Subject: A box that switches itself off

Hello,

We sell desk gifts and build-it-yourself kits. We'd like a novelty box with one switch on top. You flick it on, the box opens by itself, something comes out, flicks the switch off again and goes back inside. That is all it does. We expect to sell 3,000 a year.

The customer builds it at the kitchen table with ordinary hand tools and a soldering iron, without liquid glue, and must be able to take it apart again to replace a piece. It should be black. Once built and shut, it has to fit our gift carton, which is 165 x 125 x 95 mm inside, and weigh less than 450 g with its batteries.

It runs at 3 V from two ordinary AA cells, changed without tools. A set should last 5,000 goes, and the box must draw nothing while it stands on a shelf. On fresh cells, one go should take no more than 1.5 seconds from the flick to everything being back inside, or the joke falls flat. We'd like 10,000 goes before anything wears out.

It will stand on a clean indoor desk. People will flick it with one finger without holding the box, and it should neither tip nor slide. They will also grab whatever comes out and hold it back or push it. That mustn't break anything.

The shop price leaves us about 12 euros a kit for all the parts, including a share of any tooling in the first year. How and where the parts are made is up to you.

Kind regards

---

## What one flick asks for

A miniature toggle needs about 2.5 N at its tip. Three loads follow.

- **On the desk:** the tip stands 82 mm up, so a hand tips the box with 2.5 × 82 = 205 N mm.
- **On the arm:** it must lift part of the lid, then throw the toggle back.
- **From people:** someone will hold the arm until the motor stalls, or force it backwards.

## Main choices

| Question | Chosen | Alternative, and why it loses |
|---|---|---|
| Control | toggle and limit switch reverse a DC gearmotor | microcontroller and hobby servo: usual servos want 4.8 V, and the controller draws current at rest |
| Case | flat 3 mm sheet, screwed | moulded case: tools assumed at €20,000 cost €6.70 a kit in year one, over half the budget |
| Lid | two hinged halves: a flap for the arm, a switch lid for the hand | fixed switch half: the battery holder reaches 12 mm under it, and the wires can be reached only by unscrewing it |
| Sheet | 3 mm | 5 mm: nuts, washer and sheet take 2 + 5 + 0.5 + 2 = 9.5 mm of an 8.9 mm toggle bush |

## Torque against speed

The arm meets the toggle after 50° of its 56.5° stroke. Its slanted face pushes 25° downward there, so 2.5 N across the lever takes 3.2 N from the arm. That force passes 42.5 mm from the shaft: 3.2 × 42.5 = 136 N mm. The flap adds about 15, so the shaft needs 0.15 N m.

The motor stalls at 0.0017 N m and runs free at 5,400 rpm. With 70% gear efficiency:

| Ratio | Stall torque | Out and back, unloaded | Result |
|---|---|---|---|
| 120:1 | 0.14 N m | 0.4 s | can't throw the toggle |
| 224:1 | 0.27 N m | 0.8 s | chosen |
| 450:1 | 0.54 N m | 1.6 s | too slow |

At 2 V, 224:1 still gives about 0.18 N m. The push exceeds the motor's lasting 0.09 N m, but only for about a tenth of a second. The shaft runs in plain bores. With the arm 11.4 mm outside an 18.6 mm gearbox, the near bore carries 3.2 × 30 / 18.6 = 5 N from the push. The output gear's teeth, 8.8 mm from the shaft's axis, add at most 150 / (8.8 × cos 20°) = 18 N. Together that is up to 23 / (7 × 1.2) = 2.7 MPa on the bore's wall. That should need no ball bearings, but the gearmotor's life test must show it.

## Pushing the switch without lifting its lid

A horizontal push would swing the switch lid open. From the toggle's tip, the lid's hinge lies 29° below the horizontal, so the tip face is slanted to push 25° downward at contact and 32° at the end. At contact the force passes 4.7 mm above the hinge and lifts with 3.2 × 4.7 = 15 N mm. The lid's weight holds it with about 20, and friction at the tip helps. Later the push aims closer to the hinge and lifts less. No latch is needed.

The arm is hooked, to reach round the lid's free edge. On its stop, it lies 3.6 mm below the flap. Two 3 mm layers make it 6 mm wide, centred on the 3 mm ball of the lever. If a hand forces it, the gearmotor's clutch slips at 0.4 N m. That is 9.4 N at the tip and about 7 MPa in the shank, where acrylic bears about 70.

## Parking with nothing switched on

Switched on, the toggle feeds the motor directly. Switched off, it feeds it in reverse through the limit switch. The parked arm opens that contact, so the resting current is nil. The switch's other contact shorts the motor as a brake.

The switch is set to snap 5° before the stop. The braked arm should come to rest in 2.7° on spent cells and 4.7° on new ones, an estimate to be tested. Such switches scatter by ±1.5 mm in their snap height, so this one slides by that much in slots. An acrylic stop carries it and, at the height drawn, keeps a forced arm from crushing it. The pressed lever already all but touches the switch's body there, so a switch that snaps low and has to slide up would be crushed. Low ones must be sorted out, or a type with more travel after its snap chosen.

## A case from one sheet

The arm runs on the centre line, under the toggle. From there outward come half the arm (3 mm), hub (7), gap (1.4), gearbox (18.6), motor plate (3), battery bay (17) and wall (3). That makes 53 mm, and the case 106 mm wide.

The panels share one joint: tabs, and between them an M3 screw that draws on a nut held in a T-slot. It needs no glue and comes apart. At the lid corners, which are too low for tabs, the screw works alone. Sheet thickness varies by ±0.3 mm, so closed slots are 3.4 mm wide.

Four rubber feet 3 mm high keep the 2.4 mm screw heads off the desk. They stand 66 mm out along the toggle's throw. The cells bring the centre of mass about 2 mm toward the side it tips to, so the weight resists with about 3.7 N × 64 mm = 235 N mm. At 50 mm out it would be about 177, and the box would tip.

| Piece | Material | Process |
|---|---|---|
| Floor, walls, motor plate, lid tops, skirts, finger layers, finger stop | black acrylic, 3 mm | laser-cut; pilots for hinge screws drilled |
| Hub | black ABS | injection-moulded in a small tool with a plain parting at the rim |
| Board | FR4, 1.6 mm | etched, drilled and routed |
| Gearmotor, switches, holder, fuse, hinges, feet, screws | as supplied; hinges and screws blackened | bought |

Laser cutting needs no tools and allows any outline, but every panel must stay flat. The hub is the exception: it needs a socket for the shaft's flats and deep screw pilots.

## Cells and wires

The 15 mm holder stands on edge in the bay, between the motor screws' 1.5 mm heads and the wall. Hook-and-loop coins hold it 6 mm above the floor, clear of the wall's nut.

The board sits on the toggle's pins. Six wires hang from it in free loops over the switch lid's hinge: two to the cells, two to the limit switch and two to the motor. A seventh runs under the motor as the brake lead. A resettable fuse holds 0.7 A and guards against a short circuit beyond it. On the board, it would let a battery lead that breaks off short the cells ahead of it and burn someone. So it is a strap soldered to the holder's plus tag, and the red wire starts at its tail. Black tape, not drawn, covers the holder's bare contacts, so that a loose black lead can't bypass the fuse.

## Building and service

1. Screw the gearmotor, hub and arm to the motor plate, and the limit switch to its stop.
2. Fix the feet and stop to the floor. Stand the motor plate on it and add the end walls.
3. Set the limit switch through the open side, then add the long walls.
4. Build both lid halves and hinge them on.
5. Solder the fuse and the battery leads to the holder, tape over its bare contacts and put it in. Solder the wires to the board last.

To change cells, open both lid halves and peel out the holder.

## Check against the brief

| Target | Verdict |
|---|---|
| 165 x 125 x 95 mm | met: 149.2 x 110.8 x 83.5 over hinges, screw heads, feet and lever |
| Under 450 g | met: 375 g, estimated |
| 3 V, two AA, no tools | met: 2 × 1.5 V in series, in a holder that peels out by hand |
| 1.5 s a go | to be tested: about 1.1 s expected |
| 5,000 goes a set | met by calculation: even at the stalled 0.4 A, 5,000 × 1.1 s takes 0.6 Ah of about 2 |
| No current at rest | met: the parked arm holds the supply contact open, and there is no controller |
| 10,000 goes | toggle rated for 50,000; gearmotor and limit switch to be tested |
| No tipping | to be tested: a steady push gives 205 against 235 N mm, but a hard flick can push on after the lever has reached its end |
| No sliding | to be tested: it needs a friction of 2.5 / 3.7 = 0.68; on a dusty desk a hand must steady it. If the feet grip less on a clean one, they must be softer or the box heavier |
| Held or forced arm | missed: a long hold heats the stalled motor, which needs a thermal cut-out. To be tested: the clutch guards the gears and the arm, but not against a sideways push or one down onto the stop |
| Hand tools, no liquid glue, comes apart | met: screws, hook-and-loop, self-adhesive feet, and solder that the iron undoes |
| Black | met for the panels, the arm and the hub, and for the hinges and the screws with their nuts and washers, which are blackened because brass and plating would show. The toggle's lever and fittings are bright and the gearmotor is white; may the toggle stay bright and the gearmotor inside white? |
| €12 a kit | not costed; served by one sheet, no case moulds and no controller. All parts and a 3,000th of the hub's tool must be priced before release |

Weak spots, all still open:

- The fuse doesn't protect a stalled motor, so a long hold heats it. A self-resetting thermal cut-out on the motor's can must break its supply; its switching temperature has to be found by test.
- The hinge screws are blunt-ended and 4 mm long, and end 0.5 mm past the sheet. Pointed ones of 8 mm would stand 4.5 mm into the case and could cut a hand that reaches for the cells. The short screws' hold in the acrylic has to be tested.
- The holder has only 0.5 mm of play across the bay, and the motor plate can take 0.2 of it by shifting in its slots. Holders thicker than 15.3 mm must be refused.
- The wires have no clamp, so their soldered ends take the bending whenever the lid is opened. One must be added on the lid and one on the tray.
- The builder must set the limit switch with care: on new cells the arm should stop only 0.3° before its stop. The kit needs a setting gauge, not yet drawn.

The thermal cut-out, the wire clamps and the setting gauge aren't yet in the model that follows, and hold up its release.

design.py (build123d, millimetres) builds the pieces and their assembly, and ends with product, the parts list, where each made piece names the folder of its shop programs. Its other words: bodies: what moves as one, the first standing still; joins: how the copies of a body hold; joints: a tree, each at 0 in the pose drawn; holds_by: the pair that keeps a setting, or hand, or load; stops: copies that meet at the end of a range; couples: gears, screws, belts and cables; followers: pushed along until they touch; cables: drawn only; order: each copy with the way it comes from, and how far; show: about six seconds of the product at work; pushed: stays until it is moved on; yearly: how many are made in a year; spec: the ratings, loads, sizes and flows of such a product; aside: pushed off its place meanwhile; drives: what moves each axis; tools: tool points with their payload; unit: two parts of one bought reducer or screw. Part 1 of 2:

FILE: design.py
"""A laser-cut acrylic case whose one motor-driven finger switches its own toggle off.

X runs along the hinge pins toward the battery bay, Y from the switch lid to the flap, Z up.
Places are given for the shut case, from the middle of the floor's underside."""
import math

from build123d import *


# Case
SHEET, SHEET_TOLERANCE = 3, 0.3  # extruded acrylic to ISO 7823-2
LENGTH, WIDTH, TRAY_HEIGHT, LID_HEIGHT = 144, 106, 45, 22
SPLIT = 0.8  # gap between the shut lid halves
HALF_LENGTH = (LENGTH - SPLIT) / 2
INNER_LENGTH, INNER_WIDTH = LENGTH - 2 * SHEET, WIDTH - 2 * SHEET
SKIRT = LID_HEIGHT - SHEET
WALL_MID = (SHEET + TRAY_HEIGHT) / 2
TOP = TRAY_HEIGHT + LID_HEIGHT
PLATE_X = 30  # the motor plate's face toward the finger
BAY_X = PLATE_X + SHEET

# Panel joint: two tabs, and between them an ISO 7045 M3 x 10 screw with an ISO 4032 nut in a T-slot
TAB, TAB_PITCH = 10, 20
PLAY = 0.3  # of a tab in its notch
SLOT = SHEET + SHEET_TOLERANCE + 0.1  # a closed slot takes the thickest sheet
PLATE_TAB, PLATE_TAB_PITCH = 6, 18  # short tabs, clear of the hinge screws
CHANNEL, CHANNEL_DEPTH = 3.2, 11.5
POCKET, POCKET_DEPTH, NUT_SEAT = 5.7, 2.6, 6
HEAD_HEIGHT = 2.4

# Four rubber feet, taller than the floor's screw heads, and far out along the toggle's throw
FOOT_DIA, FOOT_SOLE, FOOT_HEIGHT, FOOT_X, FOOT_Y = 10, 8.4, 3, 43, 66

# Hinges: brass butts, 14 x 17 open
HINGE_PITCH, HINGE_LENGTH, HINGE_LEAF, HINGE_SHEET = 64, 14, 8.5, 0.5
KNUCKLE, MID_KNUCKLE, HINGE_PIN, HINGE_PLAY = 2.6, 6.8, 1.5, 0.15
HINGE_HOLE_PITCH, HINGE_HOLE_DROP, HINGE_PILOT = 8, 5, 1.6  # the blunt screws grip the whole sheet and end 0.5 past it
RELIEF, RELIEF_DEPTH = 15.5, 1
HINGE_Y = LENGTH / 2 + KNUCKLE / 2
HINGE_XS = [-HINGE_PITCH / 2, HINGE_PITCH / 2]
HINGE_HOLE_XS = [x + side * HINGE_HOLE_PITCH / 2 for x in HINGE_XS for side in (-1, 1)]
WIDE_OPEN = 153.5  # the heads of the hinge screws meet
FLAP_OPEN, LID_OPEN = WIDE_OPEN, 109.5

# Gearmotor, GM3 pattern. Its own frame: X toward the motor, Y up, Z toward the motor plate
SHAFT_Y, SHAFT_Z = -17.5, 29.5
BOX_LENGTH, BOX_HEIGHT, BOX_WIDTH, BOX_WALL = 37, 22.4, 18.6, 1.2
BOX_END = BOX_LENGTH - BOX_HEIGHT / 2
BOX_X = PLATE_X - BOX_WIDTH / 2
NECK_LENGTH, NECK_FLATS = 12.7, 17
MOUNT_X, MOUNT_PITCH = 20.5, 17.5
SHELL_SCREW_X, SHELL_SCREW_PITCH, SHELL_SCREW_SEAT = 23.5, 11.6, 7.6
HOOK_X, HOOK_LENGTH, HOOK_WIDTH, HOOK_CREST = 32.5, 3.6, 4.6, 11
SHAFT, SHAFT_FLATS, SHAFT_LENGTH, FLATS_LENGTH, SHAFT_PILOT_DEPTH = 7, 5, 37, 5.5, 7.6
MOTOR_DIA, MOTOR_FLATS, CAN_LENGTH, CAP_LENGTH, MOTOR_SHAFT = 20, 15.2, 21, 5, 2
MOTOR_NOSE, TAG_SPREAD, TAG_REACH, TAG_Z = 10.4, 6, 8.3, 24
# Gear train, 8:28 and three times 11:44
MODULE, MOTOR_TEETH, CROWN_TEETH, PINION_TEETH, WHEEL_TEETH = 0.4, 8, 28, 11, 44
TOOTH_SHIFT, BACKLASH = 0.35, 0.08
PINION_LENGTH, OUTPUT_FACE, STAGE_RISE, FIRST_WHEEL, END_PLAY = 5.6, 3.1, 3.3, -0.9, 0.1
PIN_X, GEAR_PIN = MODULE * (PINION_TEETH + WHEEL_TEETH) / 2, 2
SPUR_RATIO, CROWN_RATIO = WHEEL_TEETH / PINION_TEETH, CROWN_TEETH / MOTOR_TEETH
RATIO = CROWN_RATIO * SPUR_RATIO**3  # 224

# Finger and hub
HUB_DIA, HUB_HEIGHT, HUB_FACE, HUB_WALL, HUB_DRAFT = 30, 7, 2, 1.6, 1
HUB_BOSS, HUB_RIB, SOCKET_PLAY, PIN_DRAFT = 4.6, 1.2, 0.1, 0.6  # cored from the gearbox side
HUB_WASHER = 0.5
FINGER_CIRCLE, FINGER_HOLE, FINGER_PILOT, FINGER_EYE = 24, 2.4, 1.7, 10.5
FINGER_SCREW_START, HUB_HOLES, FINGER_SCREWS = 170, 4, 3  # the hub's fourth hole stays empty
FINGER_SCREW_STEP = 360 / HUB_HOLES
SHAFT_END = SHEET + HUB_FACE - BOX_X
# The parked outline about the shaft, as corners (along, up, radius): tip, back, belly, heel, hump, hollow
BELLY_FRONT, BELLY_REAR = (46, -10.5, 28), (-11, -17, 15)
FINGER_CORNERS = [(42, 25.5, 0.5), (45, 32, 1), (52, 21, 24), BELLY_FRONT, BELLY_REAR, (-21, 22, 11), (32.5, -8.5, 13), (47, 13, 17)]
FINGER_LINE, SCORE_WIDTH, SCORE_DEPTH = [(48, 2), (43, 9)], 0.15, 0.3  # scored across the shank
STROKE = 56.5

# Toggle: miniature DPDT, 1/4-40 bush, pins at 4.7 x 4.8. Its own frame starts at the foot of the bush
TOGGLE_Y, TOGGLE_HOLE = -15, 6.5
BUSH, BUSH_LENGTH, BUSH_NUT, BUSH_WASHER = 6.35, 8.9, 2, 0.5
TOGGLE_Z = TOP - SHEET - BUSH_NUT - 0.8
TOGGLE_BODY, TOGGLE_FRAME = (11.4, 12.7, 9.2), 0.4
TOGGLE_PIVOT, TOGGLE_LEVER, TOGGLE_BALL, THROW = 4.8, 13.3, 3, 25
POLE_PITCH, THROW_PITCH, PIN_SECTION, PIN_SHOULDER = 4.8, 4.7, (1.27, 0.76), 1.1
TOGGLE_PINS = [(pole * POLE_PITCH / 2, way * THROW_PITCH) for pole in (-1, 1) for way in (-1, 0, 1)]

# Board, about the toggle's axis
BOARD_WIDTH, BOARD_LENGTH, BOARD_FRONT, BOARD_THICK, BOARD_CORNER = 24, 29, 9, 1.6, 1
PIN_HOLE, PIN_PAD = 1.7, 3.2
WIRE_HOLE, WIRE_PAD, WIRE_PAD_PITCH, WIRE_PAD_Y = 1.1, 2.6, 3.6, -17
WIRE_PADS = [((k - 2.5) * WIRE_PAD_PITCH, WIRE_PAD_Y) for k in range(6)]
BOARD_Z = TOGGLE_Z - TOGGLE_FRAME - TOGGLE_BODY[2] - PIN_SHOULDER - BOARD_THICK

# Limit switch: subminiature, D2F-L pattern, 12.8 x 6.5 x 5.8, holes 6.5 apart. Its own frame lies between the holes, as the gearmotor's
LIMIT_BODY, LIMIT_HOLE_PITCH, LIMIT_HOLE_RISE = (12.8, 6.5, 5.8), 6.5, 1.5
LIMIT_Y = 8
LIMIT_TRIP, LIMIT_SCATTER = 6.8, 1.5  # the height of the lever's tip over the holes at which it snaps, and its tolerance
LIMIT_PIVOT, LIMIT_KNEE, LIMIT_TRAVEL = (5.4, 4.2), 6, 15
LIMIT_TIP = (-7.4, LIMIT_TRIP - LIMIT_SCATTER)  # on its stop, the finger has pressed the lever through the whole tolerance
LUG, LUG_PITCH = (0.4, 3.5, 2.2), 5.08  # solder lugs underneath
STOP_X = 0  # the finger stop stands under the inner layer, the switch on its side under the outer one
LIMIT_X = STOP_X - LIMIT_BODY[2]
BELLY_SLOPE = (BELLY_FRONT[1] - BELLY_REAR[1]) / (BELLY_FRONT[0] - BELLY_REAR[0])
BELLY_Z = SHAFT_Z + BELLY_REAR[1] + BELLY_SLOPE * (LIMIT_Y - SHAFT_Y - BELLY_REAR[0])  # over the middle of the switch
LIMIT_Z = BELLY_Z + BELLY_SLOPE * LIMIT_TIP[0] - LIMIT_TIP[1]
STOP_RADIUS = 8  # the finger stop's round crown
STOP_Z = BELLY_Z - STOP_RADIUS * math.hypot(1, BELLY_SLOPE)
STOP_JOINT, STOP_TAIL_HEIGHT = 15, 14.5  # a panel joint holds its tail to the floor
STOP_TAIL = STOP_JOINT + (PLATE_TAB_PITCH + PLATE_TAB) / 2
LIMIT_SLOT, LIMIT_WASHER, WIRE_GATE = 2.2, 0.3, (3, 4)
LIMIT_HOLES = [(LIMIT_Y + side * LIMIT_HOLE_PITCH / 2, LIMIT_Z) for side in (-1, 1)]
# The switch slides by LIMIT_SCATTER either way in its slots, and is set to snap this many degrees before the stop.
# It then shorts the motor, which comes to rest in 2.7 (spent cells) to 4.7 degrees (new ones)
TRIP_ANGLE = 5

# Openings in the motor plate
MOTOR_HOLES, MOTOR_HOLE = [(SHAFT_Y + MOUNT_X, SHAFT_Z + side * MOUNT_PITCH / 2) for side in (-1, 1)], 3.2
HOOK_ROOM = 1.2  # all round the gearmotor's strap hook
MOTOR_SCREW_HEAD = 1.5

# Holder for two IEC LR6 (AA) cells. Its own frame lies on its back
HOLDER, HOLDER_WALL, HOLDER_BACK = (58, 32, 15), 1.1, 0.6
HOLDER_Y, HOLDER_GAP = 16.5, 0.2  # it passes the heads of the motor screws by this gap
HOLDER_X = BAY_X + MOTOR_SCREW_HEAD + HOLDER_GAP + HOLDER[2] / 2
# Two pairs of hook-and-loop coins hold it to the floor, above the long wall's nut; it peels off for new cells
COIN_DIA, COIN_THICK, COIN_PITCH = 10, 3, 32
HOLDER_STRIP, HOLDER_TAG = 0.25, 5  # the tags carry the leads' joints beyond the end of the shaft
# Resettable strap fuse, bent out from the plus tag into the bay
FUSE_BODY, FUSE_STRIP, FUSE_FOOT, FUSE_REACH = (5, 1, 8), (4, 0.2), 3.6, 12
FUSE_LEVEL = (FUSE_STRIP[1] - FUSE_FOOT) / 2
CELL_DIA, CELL_LENGTH, CELL_PITCH, STUD_HEAD, STUD_TAIL = 14.3, 50.3, 15, 0.5, 0.4  # contacts and springs
CELL_RISE = HOLDER_BACK + CELL_DIA / 2 + 0.1
STUD_X = HOLDER[0] / 2 - HOLDER_WALL
SPRING_LENGTH = 2 * (STUD_X - STUD_HEAD) - CELL_LENGTH

WIRE, BATTERY_WIRE = 1.3, 1.5  # 24 and 22 AWG in PVC
WIRE_BEAD = 1  # height of the solder on a wire pad

ON_FACE = (Align.CENTER, Align.CENTER, Align.MIN)
ON_EDGE = (Align.CENTER, Align.MIN)


# ---- Joint features. Each lies at the case's outer face, with +Y into the panel ----


def tabs(width=TAB, pitch=TAB_PITCH):
    with BuildSketch() as sketch:
        with GridLocations(pitch, 0, 2, 1):
            Rectangle(width, SHEET, align=ON_EDGE)
    return sketch.sketch


def t_slot():
    with BuildSketch() as sketch:
        Rectangle(CHANNEL, CHANNEL_DEPTH, align=ON_EDGE)
        with Locations((0, NUT_SEAT)):
            Rectangle(POCKET, POCKET_DEPTH, align=ON_EDGE)
    return sketch.sketch


def screw_notch():
    with BuildSketch() as sketch:
        SlotCenterToCenter(SHEET, CHANNEL, rotation=90)
    return sketch.sketch


def slots():
    """Two closed slots along Y with a screw hole between them, for a piece that meets a panel away from its edge."""
    with BuildSketch() as sketch:
        Circle(CHANNEL / 2)
        with GridLocations(0, PLATE_TAB_PITCH, 1, 2):
            Rectangle(SLOT, PLATE_TAB + PLAY)
    return sketch.sketch


def edge(x, y, inward):
    """A joint's place on a panel; inward is 0 for +Y, 90 for -X, 180 for -Y and 270 for +X."""
    return Location((x, y, 0), inward)


# ---- Case panels ----


def make_floor():
    with BuildPart() as floor:
        with BuildSketch():
            Rectangle(WIDTH, LENGTH)
            with Locations(edge(0, -LENGTH / 2, 0), edge(WIDTH / 2, 0, 90), edge(0, LENGTH / 2, 180), edge(-WIDTH / 2, 0, 270)):
                add(tabs(TAB + PLAY), mode=Mode.SUBTRACT)
                add(screw_notch(), mode=Mode.SUBTRACT)
            with Locations((STOP_X + SHEET / 2, LIMIT_Y + STOP_JOINT)):  # for the finger stop
                add(slots(), mode=Mode.SUBTRACT)
        extrude(amount=SHEET)
    return floor.part


def make_long_wall():
    with BuildPart() as wall:
        with BuildSketch():
            with Locations((0, WALL_MID)):
                Rectangle(LENGTH, TRAY_HEIGHT - SHEET)
            add(tabs())
            add(t_slot(), mode=Mode.SUBTRACT)
            with Locations(edge(LENGTH / 2, WALL_MID, 90), edge(-LENGTH / 2, WALL_MID, 270)):
                add(tabs(TAB + PLAY), mode=Mode.SUBTRACT)
                add(screw_notch(), mode=Mode.SUBTRACT)
        extrude(amount=SHEET)
    return wall.part


def make_end_wall():
    with BuildPart() as wall:
        with BuildSketch():
            with Locations((0, WALL_MID)):
                Rectangle(INNER_WIDTH, TRAY_HEIGHT - SHEET)
            with Locations(edge(0, 0, 0), edge(WIDTH / 2, WALL_MID, 90), edge(-WIDTH / 2, WALL_MID, 270)):
                add(tabs())
                add(t_slot(), mode=Mode.SUBTRACT)
            with Locations((PLATE_X + SHEET / 2, WALL_MID)):  # for the motor plate
                add(slots(), mode=Mode.SUBTRACT)
            with Locations([(x, TRAY_HEIGHT) for x in HINGE_XS]):
                Rectangle(RELIEF, 2 * RELIEF_DEPTH, mode=Mode.SUBTRACT)
        extrude(amount=SHEET)
        with Locations([(x, TRAY_HEIGHT - HINGE_HOLE_DROP, SHEET) for x in HINGE_HOLE_XS]):
            Hole(HINGE_PILOT / 2)
    return wall.part


def make_motor_plate():
    with BuildPart() as plate:
        with BuildSketch():
            with Locations((0, WALL_MID)):
                Rectangle(INNER_LENGTH, TRAY_HEIGHT - SHEET)
            with Locations(edge(LENGTH / 2, WALL_MID, 90), edge(-LENGTH / 2, WALL_MID, 270)):
                add(tabs(PLATE_TAB, PLATE_TAB_PITCH))
                add(t_slot(), mode=Mode.SUBTRACT)
            with Locations((SHAFT_Y, SHAFT_Z)):  # for the spare end of the shaft
                Circle(SHAFT / 2 + 0.5, mode=Mode.SUBTRACT)
            with Locations((SHAFT_Y + HOOK_X, SHAFT_Z)):  # window for the strap hook
                RectangleRounded(HOOK_LENGTH + 2 * HOOK_ROOM, HOOK_WIDTH + 2 * HOOK_ROOM, SHEET / 2, mode=Mode.SUBTRACT)
            with Locations(MOTOR_HOLES):
                Circle(MOTOR_HOLE / 2, mode=Mode.SUBTRACT)
        extrude(amount=SHEET)
    return plate.part


def top_outline():
    """A lid half from above, with its hinge end on the X axis."""
    with BuildSketch() as sketch:
        Rectangle(WIDTH, HALF_LENGTH, align=ON_EDGE)
        with Locations(edge(0, 0, 0), edge(WIDTH / 2, LENGTH / 4, 90), edge(-WIDTH / 2, LENGTH / 4, 270)):
            add(tabs(TAB + PLAY), mode=Mode.SUBTRACT)
            add(screw_notch(), mode=Mode.SUBTRACT)
    return sketch.sketch


def make_flap_top():
    with BuildPart() as top:
        extrude(top_outline(), amount=SHEET)
    return top.part


def make_lid_top():
    with BuildPart() as top:
        extrude(top_outline(), amount=SHEET)
        with Locations((0, LENGTH / 2 + TOGGLE_Y, SHEET)):
            Hole(TOGGLE_HOLE / 2)
    return top.part


def make_side_skirt():
    with BuildPart() as skirt:
        with BuildSketch():
            Rectangle(HALF_LENGTH, SKIRT, align=(Align.MIN, Align.MIN))
            with Locations(edge(LENGTH / 4, LID_HEIGHT, 180)):
                add(tabs())
                add(t_slot(), mode=Mode.SUBTRACT)
            with Locations(edge(0, SKIRT / 2, 270)):
                add(screw_notch(), mode=Mode.SUBTRACT)
        extrude(amount=SHEET)
    return skirt.part


def make_end_skirt():
    with BuildPart() as skirt:
        with BuildSketch():
            Rectangle(INNER_WIDTH, SKIRT, align=ON_EDGE)
            with Locations(edge(0, LID_HEIGHT, 180)):
                add(tabs())
            with Locations(edge(0, LID_HEIGHT, 180), edge(WIDTH / 2, SKIRT / 2, 90), edge(-WIDTH / 2, SKIRT / 2, 270)):
                add(t_slot(), mode=Mode.SUBTRACT)
            with Locations([(x, 0) for x in HINGE_XS]):
                Rectangle(RELIEF, 2 * RELIEF_DEPTH, mode=Mode.SUBTRACT)
        extrude(amount=SHEET)
        with Locations([(x, HINGE_HOLE_DROP, SHEET) for x in HINGE_HOLE_XS]):
            Hole(HINGE_PILOT / 2)
    return skirt.part


# ---- Finger, hub, stop and board ----


def finger_screws(count=FINGER_SCREWS):
    return PolarLocations(FINGER_CIRCLE / 2, count, FINGER_SCREW_START, count * FINGER_SCREW_STEP)


def flatted(diameter, flats):
    """A circle with two flats that lie along X."""
    with BuildSketch() as sketch:
        Circle(diameter / 2)
        Rectangle(diameter + 1, flats, mode=Mode.INTERSECT)
    return sketch.sketch


def make_finger():
    """One of the finger's two layers. The slanted tip pushes nearly at the lid's hinge, so weight and friction keep the lid shut."""
    with BuildPart() as finger:
        with BuildSketch() as outline:
            Polygon([corner[:2] for corner in reversed(FINGER_CORNERS)], align=None)
            for along, up, radius in FINGER_CORNERS:
                fillet(outline.vertices().sort_by_distance((along, up, 0))[0], radius)
            Circle(FINGER_EYE / 2, mode=Mode.SUBTRACT)
            with finger_screws():
                Circle(FINGER_HOLE / 2, mode=Mode.SUBTRACT)
        extrude(amount=SHEET)
        with BuildSketch():  # scored line, on the face away from the hub
            SlotArc(Edge.make_line(*FINGER_LINE), SCORE_WIDTH)
        extrude(amount=SCORE_DEPTH, mode=Mode.SUBTRACT)
    return finger.part


def hub_envelope():
    """The hub's outside, widest at the parting."""
    with BuildPart() as envelope:
        Cone(HUB_DIA / 2 - HUB_HEIGHT * math.tan(math.radians(HUB_DRAFT)), HUB_DIA / 2, HUB_HEIGHT, align=ON_FACE)
        fillet(envelope.edges().sort_by(Axis.Z)[0], 0.4)
    return envelope.part


def make_hub():
    """The finger lies on z = 0."""
    with BuildPart() as hub:
        add(hub_envelope())
        with BuildSketch(Plane.XY.offset(HUB_HEIGHT)) as pockets:
            Circle(HUB_DIA / 2 - HUB_WALL)
            Circle(SHAFT / 2 + HUB_WALL, mode=Mode.SUBTRACT)
            with finger_screws(HUB_HOLES):
                Circle(HUB_BOSS / 2, mode=Mode.SUBTRACT)
            for start in (FINGER_SCREW_START, FINGER_SCREW_START + FINGER_SCREW_STEP):
                Rectangle(HUB_DIA, HUB_RIB, rotation=start, mode=Mode.SUBTRACT)
            fillet(pockets.vertices(), 0.7)
        extrude(amount=HUB_FACE - HUB_HEIGHT, taper=HUB_DRAFT, mode=Mode.SUBTRACT)
        fillet(hub.edges().filter_by_position(Axis.Z, HUB_FACE - 0.01, HUB_FACE + 0.01), 0.5)
        # Socket for the gearmotor's 7 mm double-flat shaft
        socket = Plane.XY.offset(HUB_FACE) * flatted(SHAFT + SOCKET_PLAY, SHAFT_FLATS + SOCKET_PLAY)
        extrude(socket, amount=HUB_HEIGHT, taper=-PIN_DRAFT, mode=Mode.SUBTRACT)
        chamfer(hub.faces().sort_by(Axis.Z)[-1].inner_wires().sort_by_distance((0, 0, HUB_HEIGHT))[0].edges(), 0.3)
        Hole(FINGER_HOLE / 2)
        with finger_screws(HUB_HOLES):
            Cone(FINGER_PILOT / 2, FINGER_PILOT / 2 + HUB_HEIGHT * math.tan(math.radians(PIN_DRAFT)), HUB_HEIGHT, align=ON_FACE, mode=Mode.SUBTRACT)
    return hub.part


def make_finger_stop():
    """Carries the limit switch. The braked finger comes to rest just over the crown, which keeps it from crushing the switch."""
    with BuildPart() as stop:
        with BuildSketch() as outline:
            with BuildLine():
                left, right = (-STOP_RADIUS, STOP_Z), (STOP_RADIUS, STOP_Z)
                Polyline(left, (-STOP_RADIUS, SHEET), (STOP_RADIUS, SHEET), right)
                ThreePointArc(right, (0, STOP_Z + STOP_RADIUS), left)
            make_face()
            with Locations((0, SHEET)):
                Rectangle(STOP_TAIL, STOP_TAIL_HEIGHT - SHEET, align=(Align.MIN, Align.MIN))
            fillet(outline.vertices().filter_by_position(Axis.Y, STOP_TAIL_HEIGHT - 0.01, STOP_TAIL_HEIGHT + 0.01), SHEET)
            with Locations((STOP_JOINT, 0)):
                add(tabs(PLATE_TAB, PLATE_TAB_PITCH))
                add(t_slot(), mode=Mode.SUBTRACT)
            with Locations([(y - LIMIT_Y, z) for y, z in LIMIT_HOLES]):
                SlotCenterToCenter(2 * LIMIT_SCATTER, LIMIT_SLOT, rotation=90, mode=Mode.SUBTRACT)
            with Locations((0, SHEET)):  # gate for the brake wire
                SlotOverall(2 * WIRE_GATE[1], WIRE_GATE[0], rotation=90, mode=Mode.SUBTRACT)
        extrude(amount=SHEET)
    return stop.part


def make_board():
    with BuildPart() as board:
        with BuildSketch():
            with Locations((0, BOARD_FRONT - BOARD_LENGTH / 2)):
                RectangleRounded(BOARD_WIDTH, BOARD_LENGTH, BOARD_CORNER)
            with Locations(TOGGLE_PINS):
                Circle(PIN_HOLE / 2, mode=Mode.SUBTRACT)
            with Locations(WIRE_PADS):
                Circle(WIRE_HOLE / 2, mode=Mode.SUBTRACT)
        extrude(amount=BOARD_THICK)
    return board.part


# ---- Bought: fasteners and hinges ----


def pan_screw(diameter, length, head, height, point=0.0):
    """Cross-recessed, from the face under the head; point: the length of a tapping screw's tip."""
    tip = [(0.2, -length), (diameter / 2, point - length)] if point else [(0.38 * diameter, -length), (diameter / 2, 0.12 * diameter - length)]
    with BuildPart() as screw:
        with BuildSketch(Plane.XZ):
            with BuildLine():
                Polyline((0.3 * head, height), (0, height), (0, -length), *tip, (diameter / 2, 0), (head / 2, 0), (head / 2, 0.45 * height))
                RadiusArc((head / 2, 0.45 * height), (0.3 * head, height), -0.4 * head)
            make_face()
        revolve(axis=Axis.Z)
        with BuildSketch(Plane.XY.offset(height)):
            for angle in (0, 90):
                Rectangle(0.95 * diameter, 0.24 * diameter, rotation=angle)
        extrude(amount=-0.6 * height, mode=Mode.SUBTRACT)
    return screw.part


def hexagon(flats, height):
    with BuildPart() as part:
        Cylinder(flats / 2 / math.cos(math.radians(30)) + 0.05, height, align=ON_FACE)
        chamfer(part.edges().filter_by(GeomType.CIRCLE), 0.07 * flats)
        with BuildSketch():
            RegularPolygon(flats / 2, 6, major_radius=False)
        extrude(amount=height, mode=Mode.INTERSECT)
    return part.part


def nut(thread, flats, height):
    with BuildPart() as part:
        add(hexagon(flats, height))
        Hole(thread / 2)
    return part.part


def ring(bore, outside, height):
    with BuildPart() as part:
        Cylinder(outside / 2, height, align=ON_FACE)
        Hole(bore / 2)
    return part.part


def make_case_screw():
    return pan_screw(3, 10, 5.6, HEAD_HEIGHT)


def make_case_nut():
    return nut(3, 5.5, 2.4)


def make_hinge_screw():
    return pan_screw(2, 4, 3.8, 1.66)


def make_finger_screw():
    return pan_screw(2.2, 13, 4.2, 1.83, point=1.8)


def make_hub_screw():
    return pan_screw(2.2, 9.5, 4.2, 1.83, point=1.8)


def make_hub_washer():
    return ring(2.7, 6, HUB_WASHER)


def make_motor_screw():
    return pan_screw(3, 10, 5.5, MOTOR_SCREW_HEAD, point=1)


def make_gearbox_screw():
    return pan_screw(1.8, 14, 3.4, 1.4)


def make_limit_screw():
    return pan_screw(2, 12, 4, 1.6)


def make_limit_washer():
    return ring(2.2, 5, LIMIT_WASHER)


def make_limit_nut():
    return nut(2, 4, 1.6)


def make_foot():
    with BuildPart() as foot:
        Cone(FOOT_SOLE / 2, FOOT_DIA / 2, FOOT_HEIGHT, align=(Align.CENTER, Align.CENTER, Align.MAX))
    return foot.part


def make_coin():
    """The hook or the loop half of a pair, as thick as it is when mated."""
    with BuildPart() as coin:
        Cylinder(COIN_DIA / 2, COIN_THICK, align=ON_FACE)
    return coin.part


def make_toggle_nut():
    return nut(BUSH, 8, BUSH_NUT)


def make_toggle_washer():
    return ring(TOGGLE_HOLE, 10, BUSH_WASHER)


def hinge_leaf(way, knuckles, bore):
    """A leaf about the pin on X, on the wall at -Y, running up (way 1) or down; knuckles: (middle, length)."""
    wall = Plane.XZ.offset(KNUCKLE / 2)
    with BuildPart() as leaf:
        with BuildSketch(wall) as plate:
            clear = KNUCKLE / 2 + HINGE_PLAY
            with Locations((0, way * (HINGE_LEAF + clear) / 2)):
                Rectangle(HINGE_LENGTH, HINGE_LEAF - clear)
            fillet(plate.vertices().group_by(Axis.Y)[-1 if way > 0 else 0], 1)
            for middle, length in knuckles:
                with Locations((middle, way * clear / 2)):
                    Rectangle(length, clear)
            with Locations((0, way * HINGE_HOLE_DROP)), GridLocations(HINGE_HOLE_PITCH, 0, 2, 1):
                Circle(1.1, mode=Mode.SUBTRACT)
        extrude(amount=-HINGE_SHEET)
        for middle, length in knuckles:
            with Locations(Plane.YZ.offset(middle)):
                Cylinder(KNUCKLE / 2, length)
        with Locations(Plane.YZ):
            if bore:
                Hole(bore / 2)
            else:
                Cylinder(HINGE_PIN / 2, HINGE_LENGTH)
    return leaf.part


def make_tray_leaf():
    length = (HINGE_LENGTH - MID_KNUCKLE) / 2 - HINGE_PLAY
    return hinge_leaf(-1, [(side * (HINGE_LENGTH - length) / 2, length) for side in (-1, 1)], 0)


def make_lid_leaf():
    return hinge_leaf(1, [(0, MID_KNUCKLE)], HINGE_PIN + 0.1)


# ---- Bought: the gearmotor ----


def gearbox_shell(cover):
    """The case with the motor's neck, or the cover that closes it toward the finger."""
    middle, inside = BOX_END - BOX_LENGTH / 2, BOX_WIDTH / 2 - BOX_WALL
    mounts = [(MOUNT_X, way * MOUNT_PITCH / 2) for way in (-1, 1)]
    screws = [(SHELL_SCREW_X, way * SHELL_SCREW_PITCH / 2) for way in (-1, 1)]
    neck = Plane((BOX_END, 0, 0), x_dir=(0, 1, 0), z_dir=(1, 0, 0))
    with BuildPart() as parting:
        with Locations((middle, 0, -inside)):
            Box(BOX_LENGTH, BOX_HEIGHT, BOX_WALL, align=(Align.CENTER, Align.CENTER, Align.MAX))
        with Locations([(x, y, -inside) for x, y in screws]):
            Cylinder(2, 2, align=ON_FACE)
    with BuildPart() as shell:
        with BuildSketch() as outline:
            with Locations((middle, 0)):
                Rectangle(BOX_LENGTH, BOX_HEIGHT)
            fillet(outline.vertices().group_by(Axis.X)[0], 4.5)
        extrude(amount=BOX_WIDTH / 2, both=True)
        fillet(shell.edges().group_by(Axis.Z)[0] + shell.edges().group_by(Axis.Z)[-1], 0.6)
        extrude(neck * flatted(BOX_HEIGHT, NECK_FLATS), amount=NECK_LENGTH)
        with BuildSketch():  # eye at the blunt end
            with Locations((-BOX_HEIGHT / 2 - 2.6, 0)):
                SlotCenterToCenter(0.4, 5)
                Rectangle(3, 5, align=(Align.MIN, Align.CENTER))
                Circle(1.2, mode=Mode.SUBTRACT)
        extrude(amount=1.4, both=True)
        with BuildSketch(Plane.XZ):  # hooks for the strap
            for root, crest in ((NECK_FLATS / 2, HOOK_CREST), (-NECK_FLATS / 2, -HOOK_CREST)):
                corners = [(HOOK_X - HOOK_LENGTH / 2, root), (HOOK_X + HOOK_LENGTH / 2, root), (HOOK_X, crest), (HOOK_X - HOOK_LENGTH / 2, crest)]
                Polygon(corners if crest > 0 else corners[::-1], align=None)
        extrude(amount=HOOK_WIDTH / 2, both=True)
        with BuildSketch():  # gear room
            with Locations((middle, 0)):
                RectangleRounded(BOX_LENGTH - 2 * BOX_WALL, BOX_HEIGHT - 2 * BOX_WALL, 3.3)
            with Locations(mounts + screws):
                Circle(2.3, mode=Mode.SUBTRACT)
            with Locations([(BOX_END, way * BOX_HEIGHT / 2) for way in (-1, 1)]):
                Rectangle(2 * (BOX_END - MOUNT_X), BOX_HEIGHT - SHELL_SCREW_PITCH, mode=Mode.SUBTRACT)
        extrude(amount=inside, both=True, mode=Mode.SUBTRACT)
        with Locations((PIN_X, 0, 3.7)):  # post under the crown gear
            Cylinder(2.5, inside - 3.7, align=ON_FACE)
        with Locations((PIN_X, 0, 0)):
            Cylinder(GEAR_PIN / 2, 2 * inside + 1.2, mode=Mode.SUBTRACT)
        Hole(SHAFT / 2 + 0.1)
        extrude(neck * flatted(MOTOR_DIA, MOTOR_FLATS), amount=NECK_LENGTH, mode=Mode.SUBTRACT)
        with Locations(neck):
            Cylinder(3, 4, mode=Mode.SUBTRACT)
        with Locations(mounts):
            Hole(1.2)
        with Locations([Plane((x, y, -BOX_WIDTH / 2), z_dir=(0, 0, -1)) for x, y in screws]):
            CounterBoreHole(0.9, 1.75, BOX_WIDTH / 2 - SHELL_SCREW_SEAT, depth=16)
        add(parting.part, mode=Mode.INTERSECT if cover else Mode.SUBTRACT)
    return shell.part


def make_gearbox_case():
    return gearbox_shell(cover=False)


def make_gearbox_cover():
    return gearbox_shell(cover=True)


def teeth(count, shift, phase=0.0):
    """An involute gear's outline with a tooth on +X, turned on by phase pitches."""
    pitch, slope = MODULE * count / 2, math.radians(20)
    base, root, tip = pitch * math.cos(slope), pitch - MODULE * (1.25 - shift), pitch + MODULE * (1 + shift)
    half = (MODULE * (math.pi / 2 + 2 * shift * math.tan(slope)) - BACKLASH) / (2 * pitch) + math.tan(slope) - slope

    def flank(tooth, way, radius):
        roll = math.acos(min(base / radius, 1))
        angle = 2 * math.pi * (tooth + phase) / count + way * (half - math.tan(roll) + roll)
        return radius * math.cos(angle), radius * math.sin(angle)

    radii, edges = (root, (root + tip) / 2, tip), []
    for k in range(count):
        edges += [
            Edge.make_three_point_arc(*(flank(k, -1, r) for r in radii)),
            Edge.make_line(flank(k, -1, tip), flank(k, 1, tip)),
            Edge.make_three_point_arc(*(flank(k, 1, r) for r in reversed(radii))),
            Edge.make_line(flank(k, 1, root), flank(k + 1, -1, root)),
        ]
    return Face(Wire(edges))


def compound_gear(face):
    """A wheel with the next stage's pinion on it; the faces widen with the torque."""
    with BuildPart() as gear:
        extrude(teeth(WHEEL_TEETH, -TOOTH_SHIFT, 0.5), amount=face)
        extrude(teeth(PINION_TEETH, TOOTH_SHIFT), amount=PINION_LENGTH)
        Hole(GEAR_PIN / 2 + 0.05)
    return gear.part


def make_second_gear():
    return compound_gear(1.6)


def make_third_gear():
    return compound_gear(2)


def make_crown_gear():
    """z = 0 is the level of the motor's axis."""
    radius, back, face = MODULE * CROWN_TEETH / 2, -3.6, -2.3
    with BuildPart() as tooth:
        with BuildSketch(Plane.YZ.offset(radius - 0.4)):
            with Locations((0, face)):
                Trapezoid(0.7, 0.85, 71, align=ON_EDGE)
        extrude(amount=1.1)
    with BuildPart() as gear:
        with Locations((0, 0, back)):
            Cylinder(radius + 0.8, face - back, align=ON_FACE)
        with PolarLocations(0, CROWN_TEETH):
            add(tooth.part)
        extrude(Plane.XY.offset(face) * teeth(PINION_TEETH, TOOTH_SHIFT), amount=FIRST_WHEEL + STAGE_RISE - 0.1 - face)
        Hole(GEAR_PIN / 2 + 0.05)
    return gear.part


def shaft_end(tip, shoulder):
    """One moulded end of the output shaft, along Z: two flats and a screw's pilot at its tip, and the bore for the steel core."""
    inward = Plane.XY.offset(tip) if tip < shoulder else Plane((0, 0, tip), x_dir=(1, 0, 0), z_dir=(0, 0, -1))
    with BuildPart() as end:
        with Locations(inward):
            Cylinder(SHAFT / 2, abs(shoulder - tip), align=ON_FACE)
        chamfer(end.edges().filter_by(GeomType.CIRCLE).sort_by_distance((0, 0, tip))[0], 0.3)
        with Locations(inward):
            with GridLocations(0, SHAFT_FLATS + 2, 1, 2):
                Box(SHAFT, 2, FLATS_LENGTH, align=ON_FACE, mode=Mode.SUBTRACT)
            Cylinder(FINGER_PILOT / 2, SHAFT_PILOT_DEPTH, align=ON_FACE, mode=Mode.SUBTRACT)
        add(make_shaft_core(), mode=Mode.SUBTRACT)
    return end.part


def make_output_shaft():
    shoulder = -(FIRST_WHEEL + PINION_LENGTH + END_PLAY)
    with BuildPart() as shaft:
        add(shaft_end(SHAFT_END, shoulder))
        with BuildSketch(Plane.XY.offset(shoulder)):
            add(teeth(WHEEL_TEETH, -TOOTH_SHIFT, 0.5))
            Circle(GEAR_PIN / 2, mode=Mode.SUBTRACT)
        extrude(amount=-OUTPUT_FACE)
    return shaft.part


def make_spare_end():
    return shaft_end(SHAFT_END + SHAFT_LENGTH, END_PLAY - FIRST_WHEEL)


def make_shaft_core():
    """Steel, from one bearing to the other. The second gear idles on it, and goes on before the spare end is pressed home."""
    with BuildPart() as core:
        with Locations((0, 0, SHAFT_END + SHAFT_LENGTH / 2)):
            Cylinder(GEAR_PIN / 2, SHAFT_LENGTH - 2 * SHAFT_PILOT_DEPTH)
    return core.part


def make_gear_pin():
    with BuildPart() as pin:
        Cylinder(GEAR_PIN / 2, BOX_WIDTH - 2 * BOX_WALL + 1.2)
    return pin.part


# The size 130 motor. Its own frame: Z from the can's front face to the rear, X up, Y toward the motor plate


def make_motor_can():
    with BuildPart() as can:
        extrude(flatted(MOTOR_DIA, MOTOR_FLATS), amount=CAN_LENGTH)
        extrude(Plane.XY.offset(0.5) * flatted(MOTOR_DIA - 1, MOTOR_FLATS - 1), amount=CAN_LENGTH, mode=Mode.SUBTRACT)
        with Locations((0, 0, -1.6)):  # nose with the front bush
            Cylinder(3, 2.6, align=ON_FACE)
        Hole(MOTOR_SHAFT / 2 + 0.03)
        with Locations((0, 0, CAN_LENGTH)):  # notches that key the end cap
            Box(MOTOR_DIA + 1, 4, 3, mode=Mode.SUBTRACT)
    return can.part


def make_motor_magnet():
    with BuildPart() as magnet:
        with BuildSketch(Plane.XY.offset(3)):
            add(flatted(MOTOR_DIA - 1, MOTOR_FLATS - 3))
            Circle(6.7, mode=Mode.SUBTRACT)
            split(bisect_by=Plane.YZ)
        extrude(amount=12)
    return magnet.part


def make_motor_rotor():
    with BuildPart() as rotor:
        with BuildSketch(Plane.XY.offset(4.5)):  # three-pole lamination
            Circle(6.3)
            Circle(5.4, mode=Mode.SUBTRACT)
            with PolarLocations(6, 3, 60):
                Rectangle(3, 2, mode=Mode.SUBTRACT)
            with PolarLocations(3, 3):
                Rectangle(5.6, 1.8)
            Circle(1.9)
        extrude(amount=9)
        with Locations((0, 0, -MOTOR_NOSE)):
            Cylinder(MOTOR_SHAFT / 2, 39.6, align=ON_FACE)
    return rotor.part


def make_motor_winding():
    with BuildPart() as winding:
        with BuildSketch(Plane.YZ.offset(2)):
            with Locations((0, 9)):
                RectangleRounded(5.4, 13, 2)
                Rectangle(1.8, 9, mode=Mode.SUBTRACT)
        extrude(amount=2.6)
    return winding.part


def make_commutator():
    with BuildPart() as commutator:
        with BuildSketch(Plane.XY.offset(17)):
            Circle(2)
            Circle(MOTOR_SHAFT / 2, mode=Mode.SUBTRACT)
            with PolarLocations(2, 3):
                Rectangle(0.8, 0.3, mode=Mode.SUBTRACT)
        extrude(amount=7.6)
    return commutator.part


def make_motor_pinion():
    with BuildPart() as pinion:
        with BuildSketch(Plane.XY.offset(-MOTOR_NOSE)):
            add(teeth(MOTOR_TEETH, 0.1, 0.5))
            Circle(MOTOR_SHAFT / 2, mode=Mode.SUBTRACT)
        extrude(amount=4)
    return pinion.part


def brush_section():
    """A leaf from the commutator out through the end cap to its solder tag."""
    with BuildSketch() as section:
        Polygon((2, -1.5), (2.3, -1.5), (2.3, 1), (TAG_SPREAD, 4.5), (TAG_SPREAD, TAG_REACH + 0.7), (TAG_SPREAD - 0.3, TAG_REACH + 0.7), (TAG_SPREAD - 0.3, 4.6), (2, 1.1), align=None)
    return section.sketch


def make_motor_brush():
    with BuildPart() as brush:
        extrude(brush_section(), amount=1, both=True)
    return brush.part


def make_motor_end_cap():
    with BuildPart() as cap:
        extrude(Plane.XY.offset(CAN_LENGTH) * flatted(MOTOR_DIA, MOTOR_FLATS), amount=CAP_LENGTH)
        fillet(cap.edges().group_by(Axis.Z)[-1], 1)
        with BuildSketch(Plane.XY.offset(CAN_LENGTH)):  # keys
            add(flatted(MOTOR_DIA, 4))
        extrude(amount=-1.5)
        extrude(Plane.XY.offset(CAN_LENGTH - 2) * flatted(MOTOR_DIA - 3, MOTOR_FLATS - 3), amount=CAP_LENGTH + 1.1, mode=Mode.SUBTRACT)
        with Locations([(way * MOTOR_DIA / 2, 0, CAN_LENGTH - 0.8) for way in (-1, 1)]):  # grooves behind the keys
            Box(1.4, 3.2, CAP_LENGTH + 1, align=ON_FACE, mode=Mode.SUBTRACT)
        with Locations((0, 0, CAN_LENGTH + CAP_LENGTH)):  # rear bush
            Cylinder(3, 1.8, align=ON_FACE)
        Hole(MOTOR_SHAFT / 2 + 0.03)
        with Locations(BRUSHES):
            add(make_motor_brush(), mode=Mode.SUBTRACT)
    return cap.part


def make_motor_strap():
    """Hooked on both flats of the gearbox's neck, round the back of the end cap."""
    start, back, thick = HOOK_X - BOX_END - HOOK_LENGTH / 2, CAN_LENGTH + CAP_LENGTH, 0.75
    with BuildPart() as strap:
        with BuildSketch(Plane.YZ) as side:
            with Locations((0, start - 2.5)):
                Rectangle(NECK_FLATS + 2 * thick, back + thick - start + 2.5, align=ON_EDGE)
            fillet(side.vertices().group_by(Axis.Y)[-1], 2.5 + thick)
            RectangleRounded(NECK_FLATS, 2 * back, 2.5, mode=Mode.SUBTRACT)
        extrude(amount=5.5, both=True)
        with BuildSketch(Plane.XZ):  # wide eyes, narrow band
            with Locations((0, start + HOOK_LENGTH / 2 + 1)):
                RectangleRounded(11, HOOK_LENGTH + 7, 2)
            with Locations((0, start)):
                Rectangle(8.6, back, align=ON_EDGE)
                Rectangle(HOOK_WIDTH + 0.4, HOOK_LENGTH + 2, align=ON_EDGE, mode=Mode.SUBTRACT)
        extrude(amount=NECK_FLATS, both=True, mode=Mode.INTERSECT)
        with Locations([(0, way * (NECK_FLATS / 2 + thick), start + HOOK_LENGTH + 6 + 2 * k) for way in (-1, 1) for k in range(3)]):  # ribbed grips
            Box(11, 0.5, 1, mode=Mode.SUBTRACT)
        Hole(3.1)
    return strap.part


# ---- Bought: switches, holder and cells ----


def make_toggle_switch():
    with BuildPart() as body:
        with BuildSketch(Plane.XY.offset(-TOGGLE_FRAME)):
            RectangleRounded(*TOGGLE_BODY[:2], 0.5)
        extrude(amount=-TOGGLE_BODY[2])
    return body.part


def make_toggle_bush():
    """The steel frame crimped over the body, and the threaded bush on it."""
    width, length, height = TOGGLE_BODY
    with BuildPart() as frame:
        with BuildSketch(Plane.XZ):
            Rectangle(width + 2 * TOGGLE_FRAME, height - 0.6, align=(Align.CENTER, Align.MAX))
            with Locations((0, -TOGGLE_FRAME)):
                Rectangle(width, height, align=(Align.CENTER, Align.MAX), mode=Mode.SUBTRACT)
        extrude(amount=length / 2 - 1, both=True)
        with Locations((0, 0, -2.2)), GridLocations(width + 2 * TOGGLE_FRAME, 6, 2, 2):  # crimps
            Box(TOGGLE_FRAME, 1.6, 1.2, mode=Mode.SUBTRACT)
        Cylinder(BUSH / 2, BUSH_LENGTH, align=ON_FACE)
        chamfer(frame.edges().sort_by(Axis.Z)[-1], 0.3)
        with Locations((0, 0, BUSH_LENGTH)):
            Hole(2.15, BUSH_LENGTH - 1)
        with Locations(Plane.YZ.shift_origin((0, 0, TOGGLE_PIVOT))):
            Hole(0.55)
    return frame.part


def make_toggle_lever():
    """About its pivot."""
    with BuildPart() as lever:
        Sphere(2.05)
        Cone(1.1, TOGGLE_BALL / 2 - 0.02, TOGGLE_LEVER, align=ON_FACE)
        with Locations((0, 0, TOGGLE_LEVER)):
            Sphere(TOGGLE_BALL / 2)
        with Locations(Plane.YZ):
            Cylinder(0.5, 5.4)
    return lever.part


def make_toggle_pin():
    with BuildPart() as pin:
        for width, length in ((2, PIN_SHOULDER), (PIN_SECTION[0], PIN_SHOULDER + BOARD_THICK + 1.2)):
            Box(width, PIN_SECTION[1], length, align=(Align.CENTER, Align.CENTER, Align.MAX))
    return pin.part


def make_solder_joint():
    """The bead on a toggle pin, under the board."""
    with BuildPart() as bead:
        with Locations((0, 0, 0.4)):
            Sphere(math.hypot(PIN_PAD / 2, 0.4))
        split(bisect_by=Plane.XY, keep=Keep.BOTTOM)
        Box(*PIN_SECTION, PIN_PAD, mode=Mode.SUBTRACT)
    return bead.part


def make_wire_joint():
    """The bead on a wire pad, under the board."""
    radius = (WIRE_PAD**2 / 4 + WIRE_BEAD**2) / (2 * WIRE_BEAD)
    with BuildPart() as bead:
        with Locations((0, 0, radius - WIRE_BEAD)):
            Sphere(radius)
        split(bisect_by=Plane.XY, keep=Keep.BOTTOM)
    return bead.part


def make_limit_switch():
    length, height, width = LIMIT_BODY
    with BuildPart() as body:
        with BuildSketch():
            with Locations((0, height / 2 - LIMIT_HOLE_RISE)):
                RectangleRounded(length, height, 0.3)
            with GridLocations(LIMIT_HOLE_PITCH, 0, 2, 1):
                Circle(1.05, mode=Mode.SUBTRACT)
        extrude(amount=width)
        with Locations((*LIMIT_PIVOT, width / 2)):  # seat of the lever
            Box(1.4, 1.8, 4.2, mode=Mode.SUBTRACT)
            Hole(0.4)
        with Locations((1, height - LIMIT_HOLE_RISE, width / 2)):  # way for the plunger
            Box(2, 5, 3.2, mode=Mode.SUBTRACT)
    return body.part


def make_limit_lever():
    """Pressed, with its plunger."""
    (hinge_x, hinge_y), (tip_x, tip_y) = LIMIT_PIVOT, LIMIT_TIP
    with BuildPart() as lever:
        with BuildSketch(Plane.XY.offset(LIMIT_BODY[2] / 2)):
            Polygon((tip_x, tip_y), (tip_x, tip_y - 0.3), (hinge_x, LIMIT_KNEE - 0.3), (hinge_x, LIMIT_KNEE), align=None)
            with Locations((hinge_x, hinge_y - 0.4)):
                Rectangle(0.3, LIMIT_KNEE - hinge_y + 0.4, align=ON_EDGE)
        extrude(amount=2, both=True)
        with Locations((1, hinge_y, LIMIT_BODY[2] / 2)):
            Box(1.2, 2.8, 2.9)
        with Locations((*LIMIT_PIVOT, 0)):
            Cylinder(0.35, LIMIT_BODY[2], align=ON_FACE)
    return lever.part


def make_limit_lug():
    """Hangs from the underside of the switch, which is y = 0."""
    thick, length, width = LUG
    with BuildPart() as lug:
        with BuildSketch(Plane.YZ) as blade:
            Rectangle(length, width, align=(Align.MAX, Align.CENTER))
            fillet(blade.vertices().group_by(Axis.X)[0], 0.6)
            with Locations((width / 2 - length, 0)):
                Circle(0.55, mode=Mode.SUBTRACT)
        extrude(amount=thick / 2, both=True)
    return lug.part


def make_battery_holder():
    length, width, height = HOLDER
    with BuildPart() as holder:
        Box(length, width, height, align=ON_FACE)
        fillet(holder.edges().filter_by(Axis.Z), 0.6)
        with BuildSketch(Plane.YZ):  # two troughs
            with Locations((0, CELL_RISE)):
                with GridLocations(CELL_PITCH, 0, 2, 1):
                    Circle(CELL_DIA / 2)
                Rectangle(CELL_PITCH + CELL_DIA - 0.7, height, align=ON_EDGE)
                Rectangle(CELL_PITCH, 6)
        extrude(amount=STUD_X, both=True, mode=Mode.SUBTRACT)
        with BuildSketch(Plane.XZ):  # finger cut-outs in both sides
            with Locations((0, height)):
                RectangleRounded(15.5, 8, 2)
                with GridLocations(2 * STUD_X - 3.6, 0, 2, 1):
                    RectangleRounded(3.6, 9, 1.5)
        extrude(amount=width, both=True, mode=Mode.SUBTRACT)
        with Locations([Plane.YZ.shift_origin((0, way * CELL_PITCH / 2, CELL_RISE)) for way in (-1, 1)]):
            Hole(1)
        with Locations([(0, way * width / 2, 0) for way in (-1, 1)]):  # notches in the edges of the back
            Box(5, 1.6, 1.6, mode=Mode.SUBTRACT)
        add(make_holder_link(), mode=Mode.SUBTRACT)
        with Locations(HOLDER_TAGS):
            add(make_holder_tag(), mode=Mode.SUBTRACT)
    return holder.part


def make_holder_stud():
    """A rivet through an end wall, whose inner face is z = 0."""
    with BuildPart() as stud:
        Cylinder(2.5, STUD_HEAD, align=ON_FACE)
        with Locations((0, 0, -HOLDER_WALL)):
            Cylinder(1, HOLDER_WALL, align=ON_FACE)
            Cylinder(1.8, STUD_TAIL, align=(Align.CENTER, Align.CENTER, Align.MAX))
    return stud.part


def make_holder_link():
    """Riveted under the two studs at the far end, which puts the cells in series."""
    with BuildPart() as link:
        with BuildSketch(Plane.YZ.offset(-HOLDER[0] / 2)):
            with Locations((0, CELL_RISE)):
                SlotCenterToCenter(CELL_PITCH, 5)
                with GridLocations(CELL_PITCH, 0, 2, 1):
                    Circle(1, mode=Mode.SUBTRACT)
        extrude(amount=HOLDER_STRIP)
    return link.part


def make_holder_tag():
    """Riveted under a stud at the near end; the lead is soldered to its far end, by the holder's back."""
    with BuildPart() as tag:
        with BuildSketch():
            with Locations((HOLDER_TAG / 2, 0)):
                SlotCenterToCenter(HOLDER_TAG, 4)
            Circle(1, mode=Mode.SUBTRACT)
        extrude(amount=HOLDER_STRIP)
    return tag.part


def make_fuse():
    """A strap whose foot lies on the plus tag, at z = 0; the red wire is soldered to its tail."""
    width, thick = FUSE_STRIP
    with BuildPart() as fuse:
        with BuildSketch(Plane.YZ):
            Rectangle(FUSE_FOOT, thick, align=(Align.CENTER, Align.MAX))
            with Locations((-FUSE_FOOT / 2, 0)):
                Rectangle(thick, FUSE_REACH, align=(Align.MIN, Align.MAX))
        extrude(amount=width / 2, both=True)
        with Locations((0, FUSE_LEVEL, -FUSE_REACH / 2)):
            Box(*FUSE_BODY)
    return fuse.part


def make_holder_spring():
    return ring(3.8, 5, SPRING_LENGTH + 0.2)


def make_cell():
    with BuildPart() as cell:
        Cylinder(CELL_DIA / 2, CELL_LENGTH - 1.2, align=ON_FACE)
        chamfer(cell.edges().filter_by(GeomType.CIRCLE), 0.4)
        Cylinder(2.55, CELL_LENGTH, align=ON_FACE)
    return cell.part


# ---- Places ----


def at(x, y, z, up, along=None):
    return Plane((x, y, z), x_dir=along, z_dir=up).location


def across(x, y=0, z=0):
    """For a piece drawn in side view: its X along the box, its Y up, its Z toward the battery bay."""
    return at(x, y, z, (1, 0, 0), (0, 1, 0))


def swung(y, angle):
    return Pos(0, y, TRAY_HEIGHT) * Rot(angle, 0, 0) * Pos(0, -y, -TRAY_HEIGHT)

SIDES = (-1, 1)
CASE = Pos(0, 0, FOOT_HEIGHT)
FLAP = CASE * swung(HINGE_Y, -FLAP_OPEN)
LID = CASE * swung(-HINGE_Y, LID_OPEN)
TURNED = Rot(0, 0, 180)
HALVES = [FLAP, LID * TURNED]  # each with its hinge end at +Y
ENDS = [CASE, CASE * TURNED]

# T-slot screws: under the head, Z out of the case, X square to the panel that holds the nut
EDGE_X, EDGE_Y = (WIDTH - SHEET) / 2, (LENGTH - SHEET) / 2
TRAY_SCREWS = [
    *[at(0, s * EDGE_Y, 0, (0, 0, -1), (0, 1, 0)) for s in SIDES],
    *[at(PLATE_X + SHEET / 2, s * LENGTH / 2, WALL_MID, (0, s, 0), (1, 0, 0)) for s in SIDES],
    *[at(s * EDGE_X, 0, 0, (0, 0, -1), (1, 0, 0)) for s in SIDES],
    *[at(s * WIDTH / 2, e * EDGE_Y, WALL_MID, (s, 0, 0), (0, 1, 0)) for s in SIDES for e in SIDES],
]
HALF_SCREWS = [
    at(0, EDGE_Y, TOP, (0, 0, 1), (0, 1, 0)),
    *[at(s * EDGE_X, LENGTH / 4, TOP, (0, 0, 1), (1, 0, 0)) for s in SIDES],
    *[at(s * WIDTH / 2, EDGE_Y, TRAY_HEIGHT + SKIRT / 2, (s, 0, 0), (0, 1, 0)) for s in SIDES],
]
CASE_SCREWS = [CASE * place for place in TRAY_SCREWS] + [half * place for half in HALVES for place in HALF_SCREWS]
STOP_SCREW = CASE * at(STOP_X + SHEET / 2, LIMIT_Y + STOP_JOINT, 0, (0, 0, -1), (1, 0, 0))
IN_POCKET = Pos(0, 0, -NUT_SEAT) * Rot(180, 0, 0)  # from a T-slot screw to its nut
HINGE_SCREWS = [
    frame * at(x, LENGTH / 2 + HINGE_SHEET, TRAY_HEIGHT + way * HINGE_HOLE_DROP, (0, 1, 0))
    for frames, way in ((ENDS, -1), (HALVES, 1))
    for frame in frames
    for x in HINGE_HOLE_XS
]

AXLE = CASE * across(0, SHAFT_Y, SHAFT_Z)
GEARBOX = AXLE * Pos(0, 0, BOX_X)
GEARS = GEARBOX * Rot(180, 0, 0)  # the train climbs toward the finger
ON_PIN = GEARS * Pos(PIN_X, 0, 0) * Rot(0, 0, 180)
MOTOR = CASE * at(BOX_X, SHAFT_Y + BOX_END, SHAFT_Z, (0, 1, 0), (0, 0, 1))
BRUSHES = [Pos(0, 0, TAG_Z) * Rot(0, turn, 0) for turn in (0, 180)]
TOGGLE = LID * Pos(0, TOGGLE_Y, TOGGLE_Z)
BOARD = LID * Pos(0, TOGGLE_Y, BOARD_Z)
LIMIT = CASE * across(LIMIT_X, LIMIT_Y, LIMIT_Z)
LUGS = [LIMIT * Pos(k * LUG_PITCH, -LIMIT_HOLE_RISE, LIMIT_BODY[2] / 2) for k in (-1, 0, 1)]  # normally closed, normally open, common
COINS = [CASE * Pos(HOLDER_X, HOLDER_Y + s * COIN_PITCH / 2, SHEET) for s in SIDES]
PACK = CASE * at(HOLDER_X + HOLDER[2] / 2, HOLDER_Y, SHEET + 2 * COIN_THICK + HOLDER[1] / 2, (-1, 0, 0), (0, -1, 0))
HOLDER_TAGS = [at(HOLDER[0] / 2, row * CELL_PITCH / 2, CELL_RISE, (-1, 0, 0), (0, 0, -1)) for row in SIDES]  # minus, plus
FUSE = PACK * HOLDER_TAGS[1] * Pos(HOLDER_TAG, 0, 0)
STUDS = [PACK * at(end * STUD_X, row * CELL_PITCH / 2, CELL_RISE, (-end, 0, 0)) for end, row in ((1, -1), (-1, 1), (1, 1), (-1, -1))]
MINUS_STUDS = STUDS[:2]

if __name__ == "__main__":
    long_wall, end_wall, side_skirt, end_skirt, finger = make_long_wall(), make_end_wall(), make_side_skirt(), make_end_skirt(), make_finger()
    case_screw, case_nut, hinge_screw, finger_screw = make_case_screw(), make_case_nut(), make_hinge_screw(), make_finger_screw()
    motor_screw, gearbox_screw = make_motor_screw(), make_gearbox_screw()
    limit_screw, limit_washer, limit_nut = make_limit_screw(), make_limit_washer(), make_limit_nut()
    foot, coin, holder_tag, wire_joint = make_foot(), make_coin(), make_holder_tag(), make_wire_joint()
    tray_leaf, lid_leaf = make_tray_leaf(), make_lid_leaf()
    magnet, winding, brush = make_motor_magnet(), make_motor_winding(), make_motor_brush()
    toggle_pin, solder_joint, toggle_nut, lug = make_toggle_pin(), make_solder_joint(), make_toggle_nut(), make_limit_lug()
    stud, spring, cell = make_holder_stud(), make_holder_spring(), make_cell()
    assembly = Compound(children=[
        CASE * make_floor(),  # Floor-1
        *[CASE * Pos(s * FOOT_X, e * FOOT_Y, 0) * foot for s in SIDES for e in SIDES],  # Foot
        *[CASE * across(x) * long_wall for x in (-WIDTH / 2, INNER_WIDTH / 2)],  # Long wall
        *[CASE * at(0, y, 0, (0, -1, 0), (1, 0, 0)) * end_wall for y in (-INNER_LENGTH / 2, LENGTH / 2)],  # End wall
        CASE * across(PLATE_X) * make_motor_plate(),  # Motor plate-1
        FLAP * TURNED * Pos(0, -LENGTH / 2, TOP - SHEET) * make_flap_top(),  # Flap top-1
        LID * Pos(0, -LENGTH / 2, TOP - SHEET) * make_lid_top(),  # Lid top-1
        *[half * at(x, LENGTH / 2, TRAY_HEIGHT, (-1, 0, 0), (0, -1, 0)) * side_skirt for half in HALVES for x in (-INNER_WIDTH / 2, WIDTH / 2)],  # Side skirt
        *[half * at(0, LENGTH / 2, TRAY_HEIGHT, (0, -1, 0), (1, 0, 0)) * end_skirt for half in HALVES],  # End skirt
        *[place * case_screw for place in CASE_SCREWS],  # Case screw
        *[place * IN_POCKET * case_nut for place in CASE_SCREWS],  # Case nut
        *[end * Pos(x, HINGE_Y, TRAY_HEIGHT) * tray_leaf for end in ENDS for x in HINGE_XS],  # Tray leaf
        *[half * Pos(x, HINGE_Y, TRAY_HEIGHT) * lid_leaf for half in HALVES for x in HINGE_XS],  # Lid leaf
        *[place * hinge_screw for place in HINGE_SCREWS],  # Hinge screw
        *[AXLE * Pos(0, 0, z) * finger for z in (0, -SHEET)],  # Finger
        AXLE * Pos(0, 0, SHEET) * make_hub(),  # Hub-1
        *[AXLE * place * at(0, 0, -SHEET, (0, 0, -1)) * finger_screw for place in finger_screws()],  # Finger screw
        AXLE * at(0, 0, SHEET, (0, 0, -1)) * make_hub_washer(),  # Hub washer-1
        AXLE * at(0, 0, SHEET - HUB_WASHER, (0, 0, -1)) * make_hub_screw(),  # Hub screw-1
        GEARBOX * make_gearbox_case(),  # Gearbox case-1
        GEARBOX * make_gearbox_cover(),  # Gearbox cover-1
        *[GEARS * Pos(SHELL_SCREW_X, s * SHELL_SCREW_PITCH / 2, SHELL_SCREW_SEAT) * gearbox_screw for s in SIDES],  # Gearbox screw
        GEARBOX * make_output_shaft(),  # Output shaft-1
        GEARBOX * make_shaft_core(),  # Shaft core-1
        GEARBOX * make_spare_end(),  # Spare end-1
        ON_PIN * make_gear_pin(),  # Gear pin-1
        ON_PIN * make_crown_gear(),  # Crown gear-1
        GEARS * Pos(0, 0, FIRST_WHEEL) * make_second_gear(),  # Second gear-1
        ON_PIN * Pos(0, 0, FIRST_WHEEL + STAGE_RISE) * make_third_gear(),  # Third gear-1
        MOTOR * make_motor_can(),  # Motor can-1
        *[MOTOR * Rot(0, 0, turn) * magnet for turn in (0, 180)],  # Motor magnet
        MOTOR * make_motor_rotor(),  # Motor rotor-1
        *[MOTOR * Rot(0, 0, turn) * winding for turn in (0, 120, 240)],  # Motor winding
        MOTOR * make_commutator(),  # Commutator-1
        MOTOR * make_motor_pinion(),  # Motor pinion-1
        *[MOTOR * place * brush for place in BRUSHES],  # Motor brush
        MOTOR * make_motor_end_cap(),  # Motor end cap-1
        MOTOR * make_motor_strap(),  # Motor strap-1
        *[CASE * across(BAY_X, y, z) * motor_screw for y, z in MOTOR_HOLES],  # Motor screw
        CASE * across(STOP_X, LIMIT_Y) * make_finger_stop(),  # Finger stop-1
        STOP_SCREW * case_screw,  # Stop screw-1
        STOP_SCREW * IN_POCKET * case_nut,  # Stop nut-1
        LIMIT * make_limit_switch(),  # Limit switch-1
        LIMIT * make_limit_lever(),  # Limit lever-1
        *[place * lug for place in LUGS],  # Limit lug
        *[CASE * at(LIMIT_X, y, z, (-1, 0, 0), (0, 1, 0)) * limit_screw for y, z in LIMIT_HOLES],  # Limit screw
        *[CASE * across(STOP_X + SHEET, y, z) * limit_washer for y, z in LIMIT_HOLES],  # Limit washer
        *[CASE * across(STOP_X + SHEET + LIMIT_WASHER, y, z) * limit_nut for y, z in LIMIT_HOLES],  # Limit nut
        TOGGLE * make_toggle_switch(),  # Toggle switch-1
        TOGGLE * make_toggle_bush(),  # Toggle bush-1
        TOGGLE * Pos(0, 0, TOGGLE_PIVOT) * Rot(THROW / 2, 0, 0) * make_toggle_lever(),  # Toggle lever-1
        *[BOARD * Pos(x, y, BOARD_THICK + PIN_SHOULDER) * toggle_pin for x, y in TOGGLE_PINS],  # Toggle pin
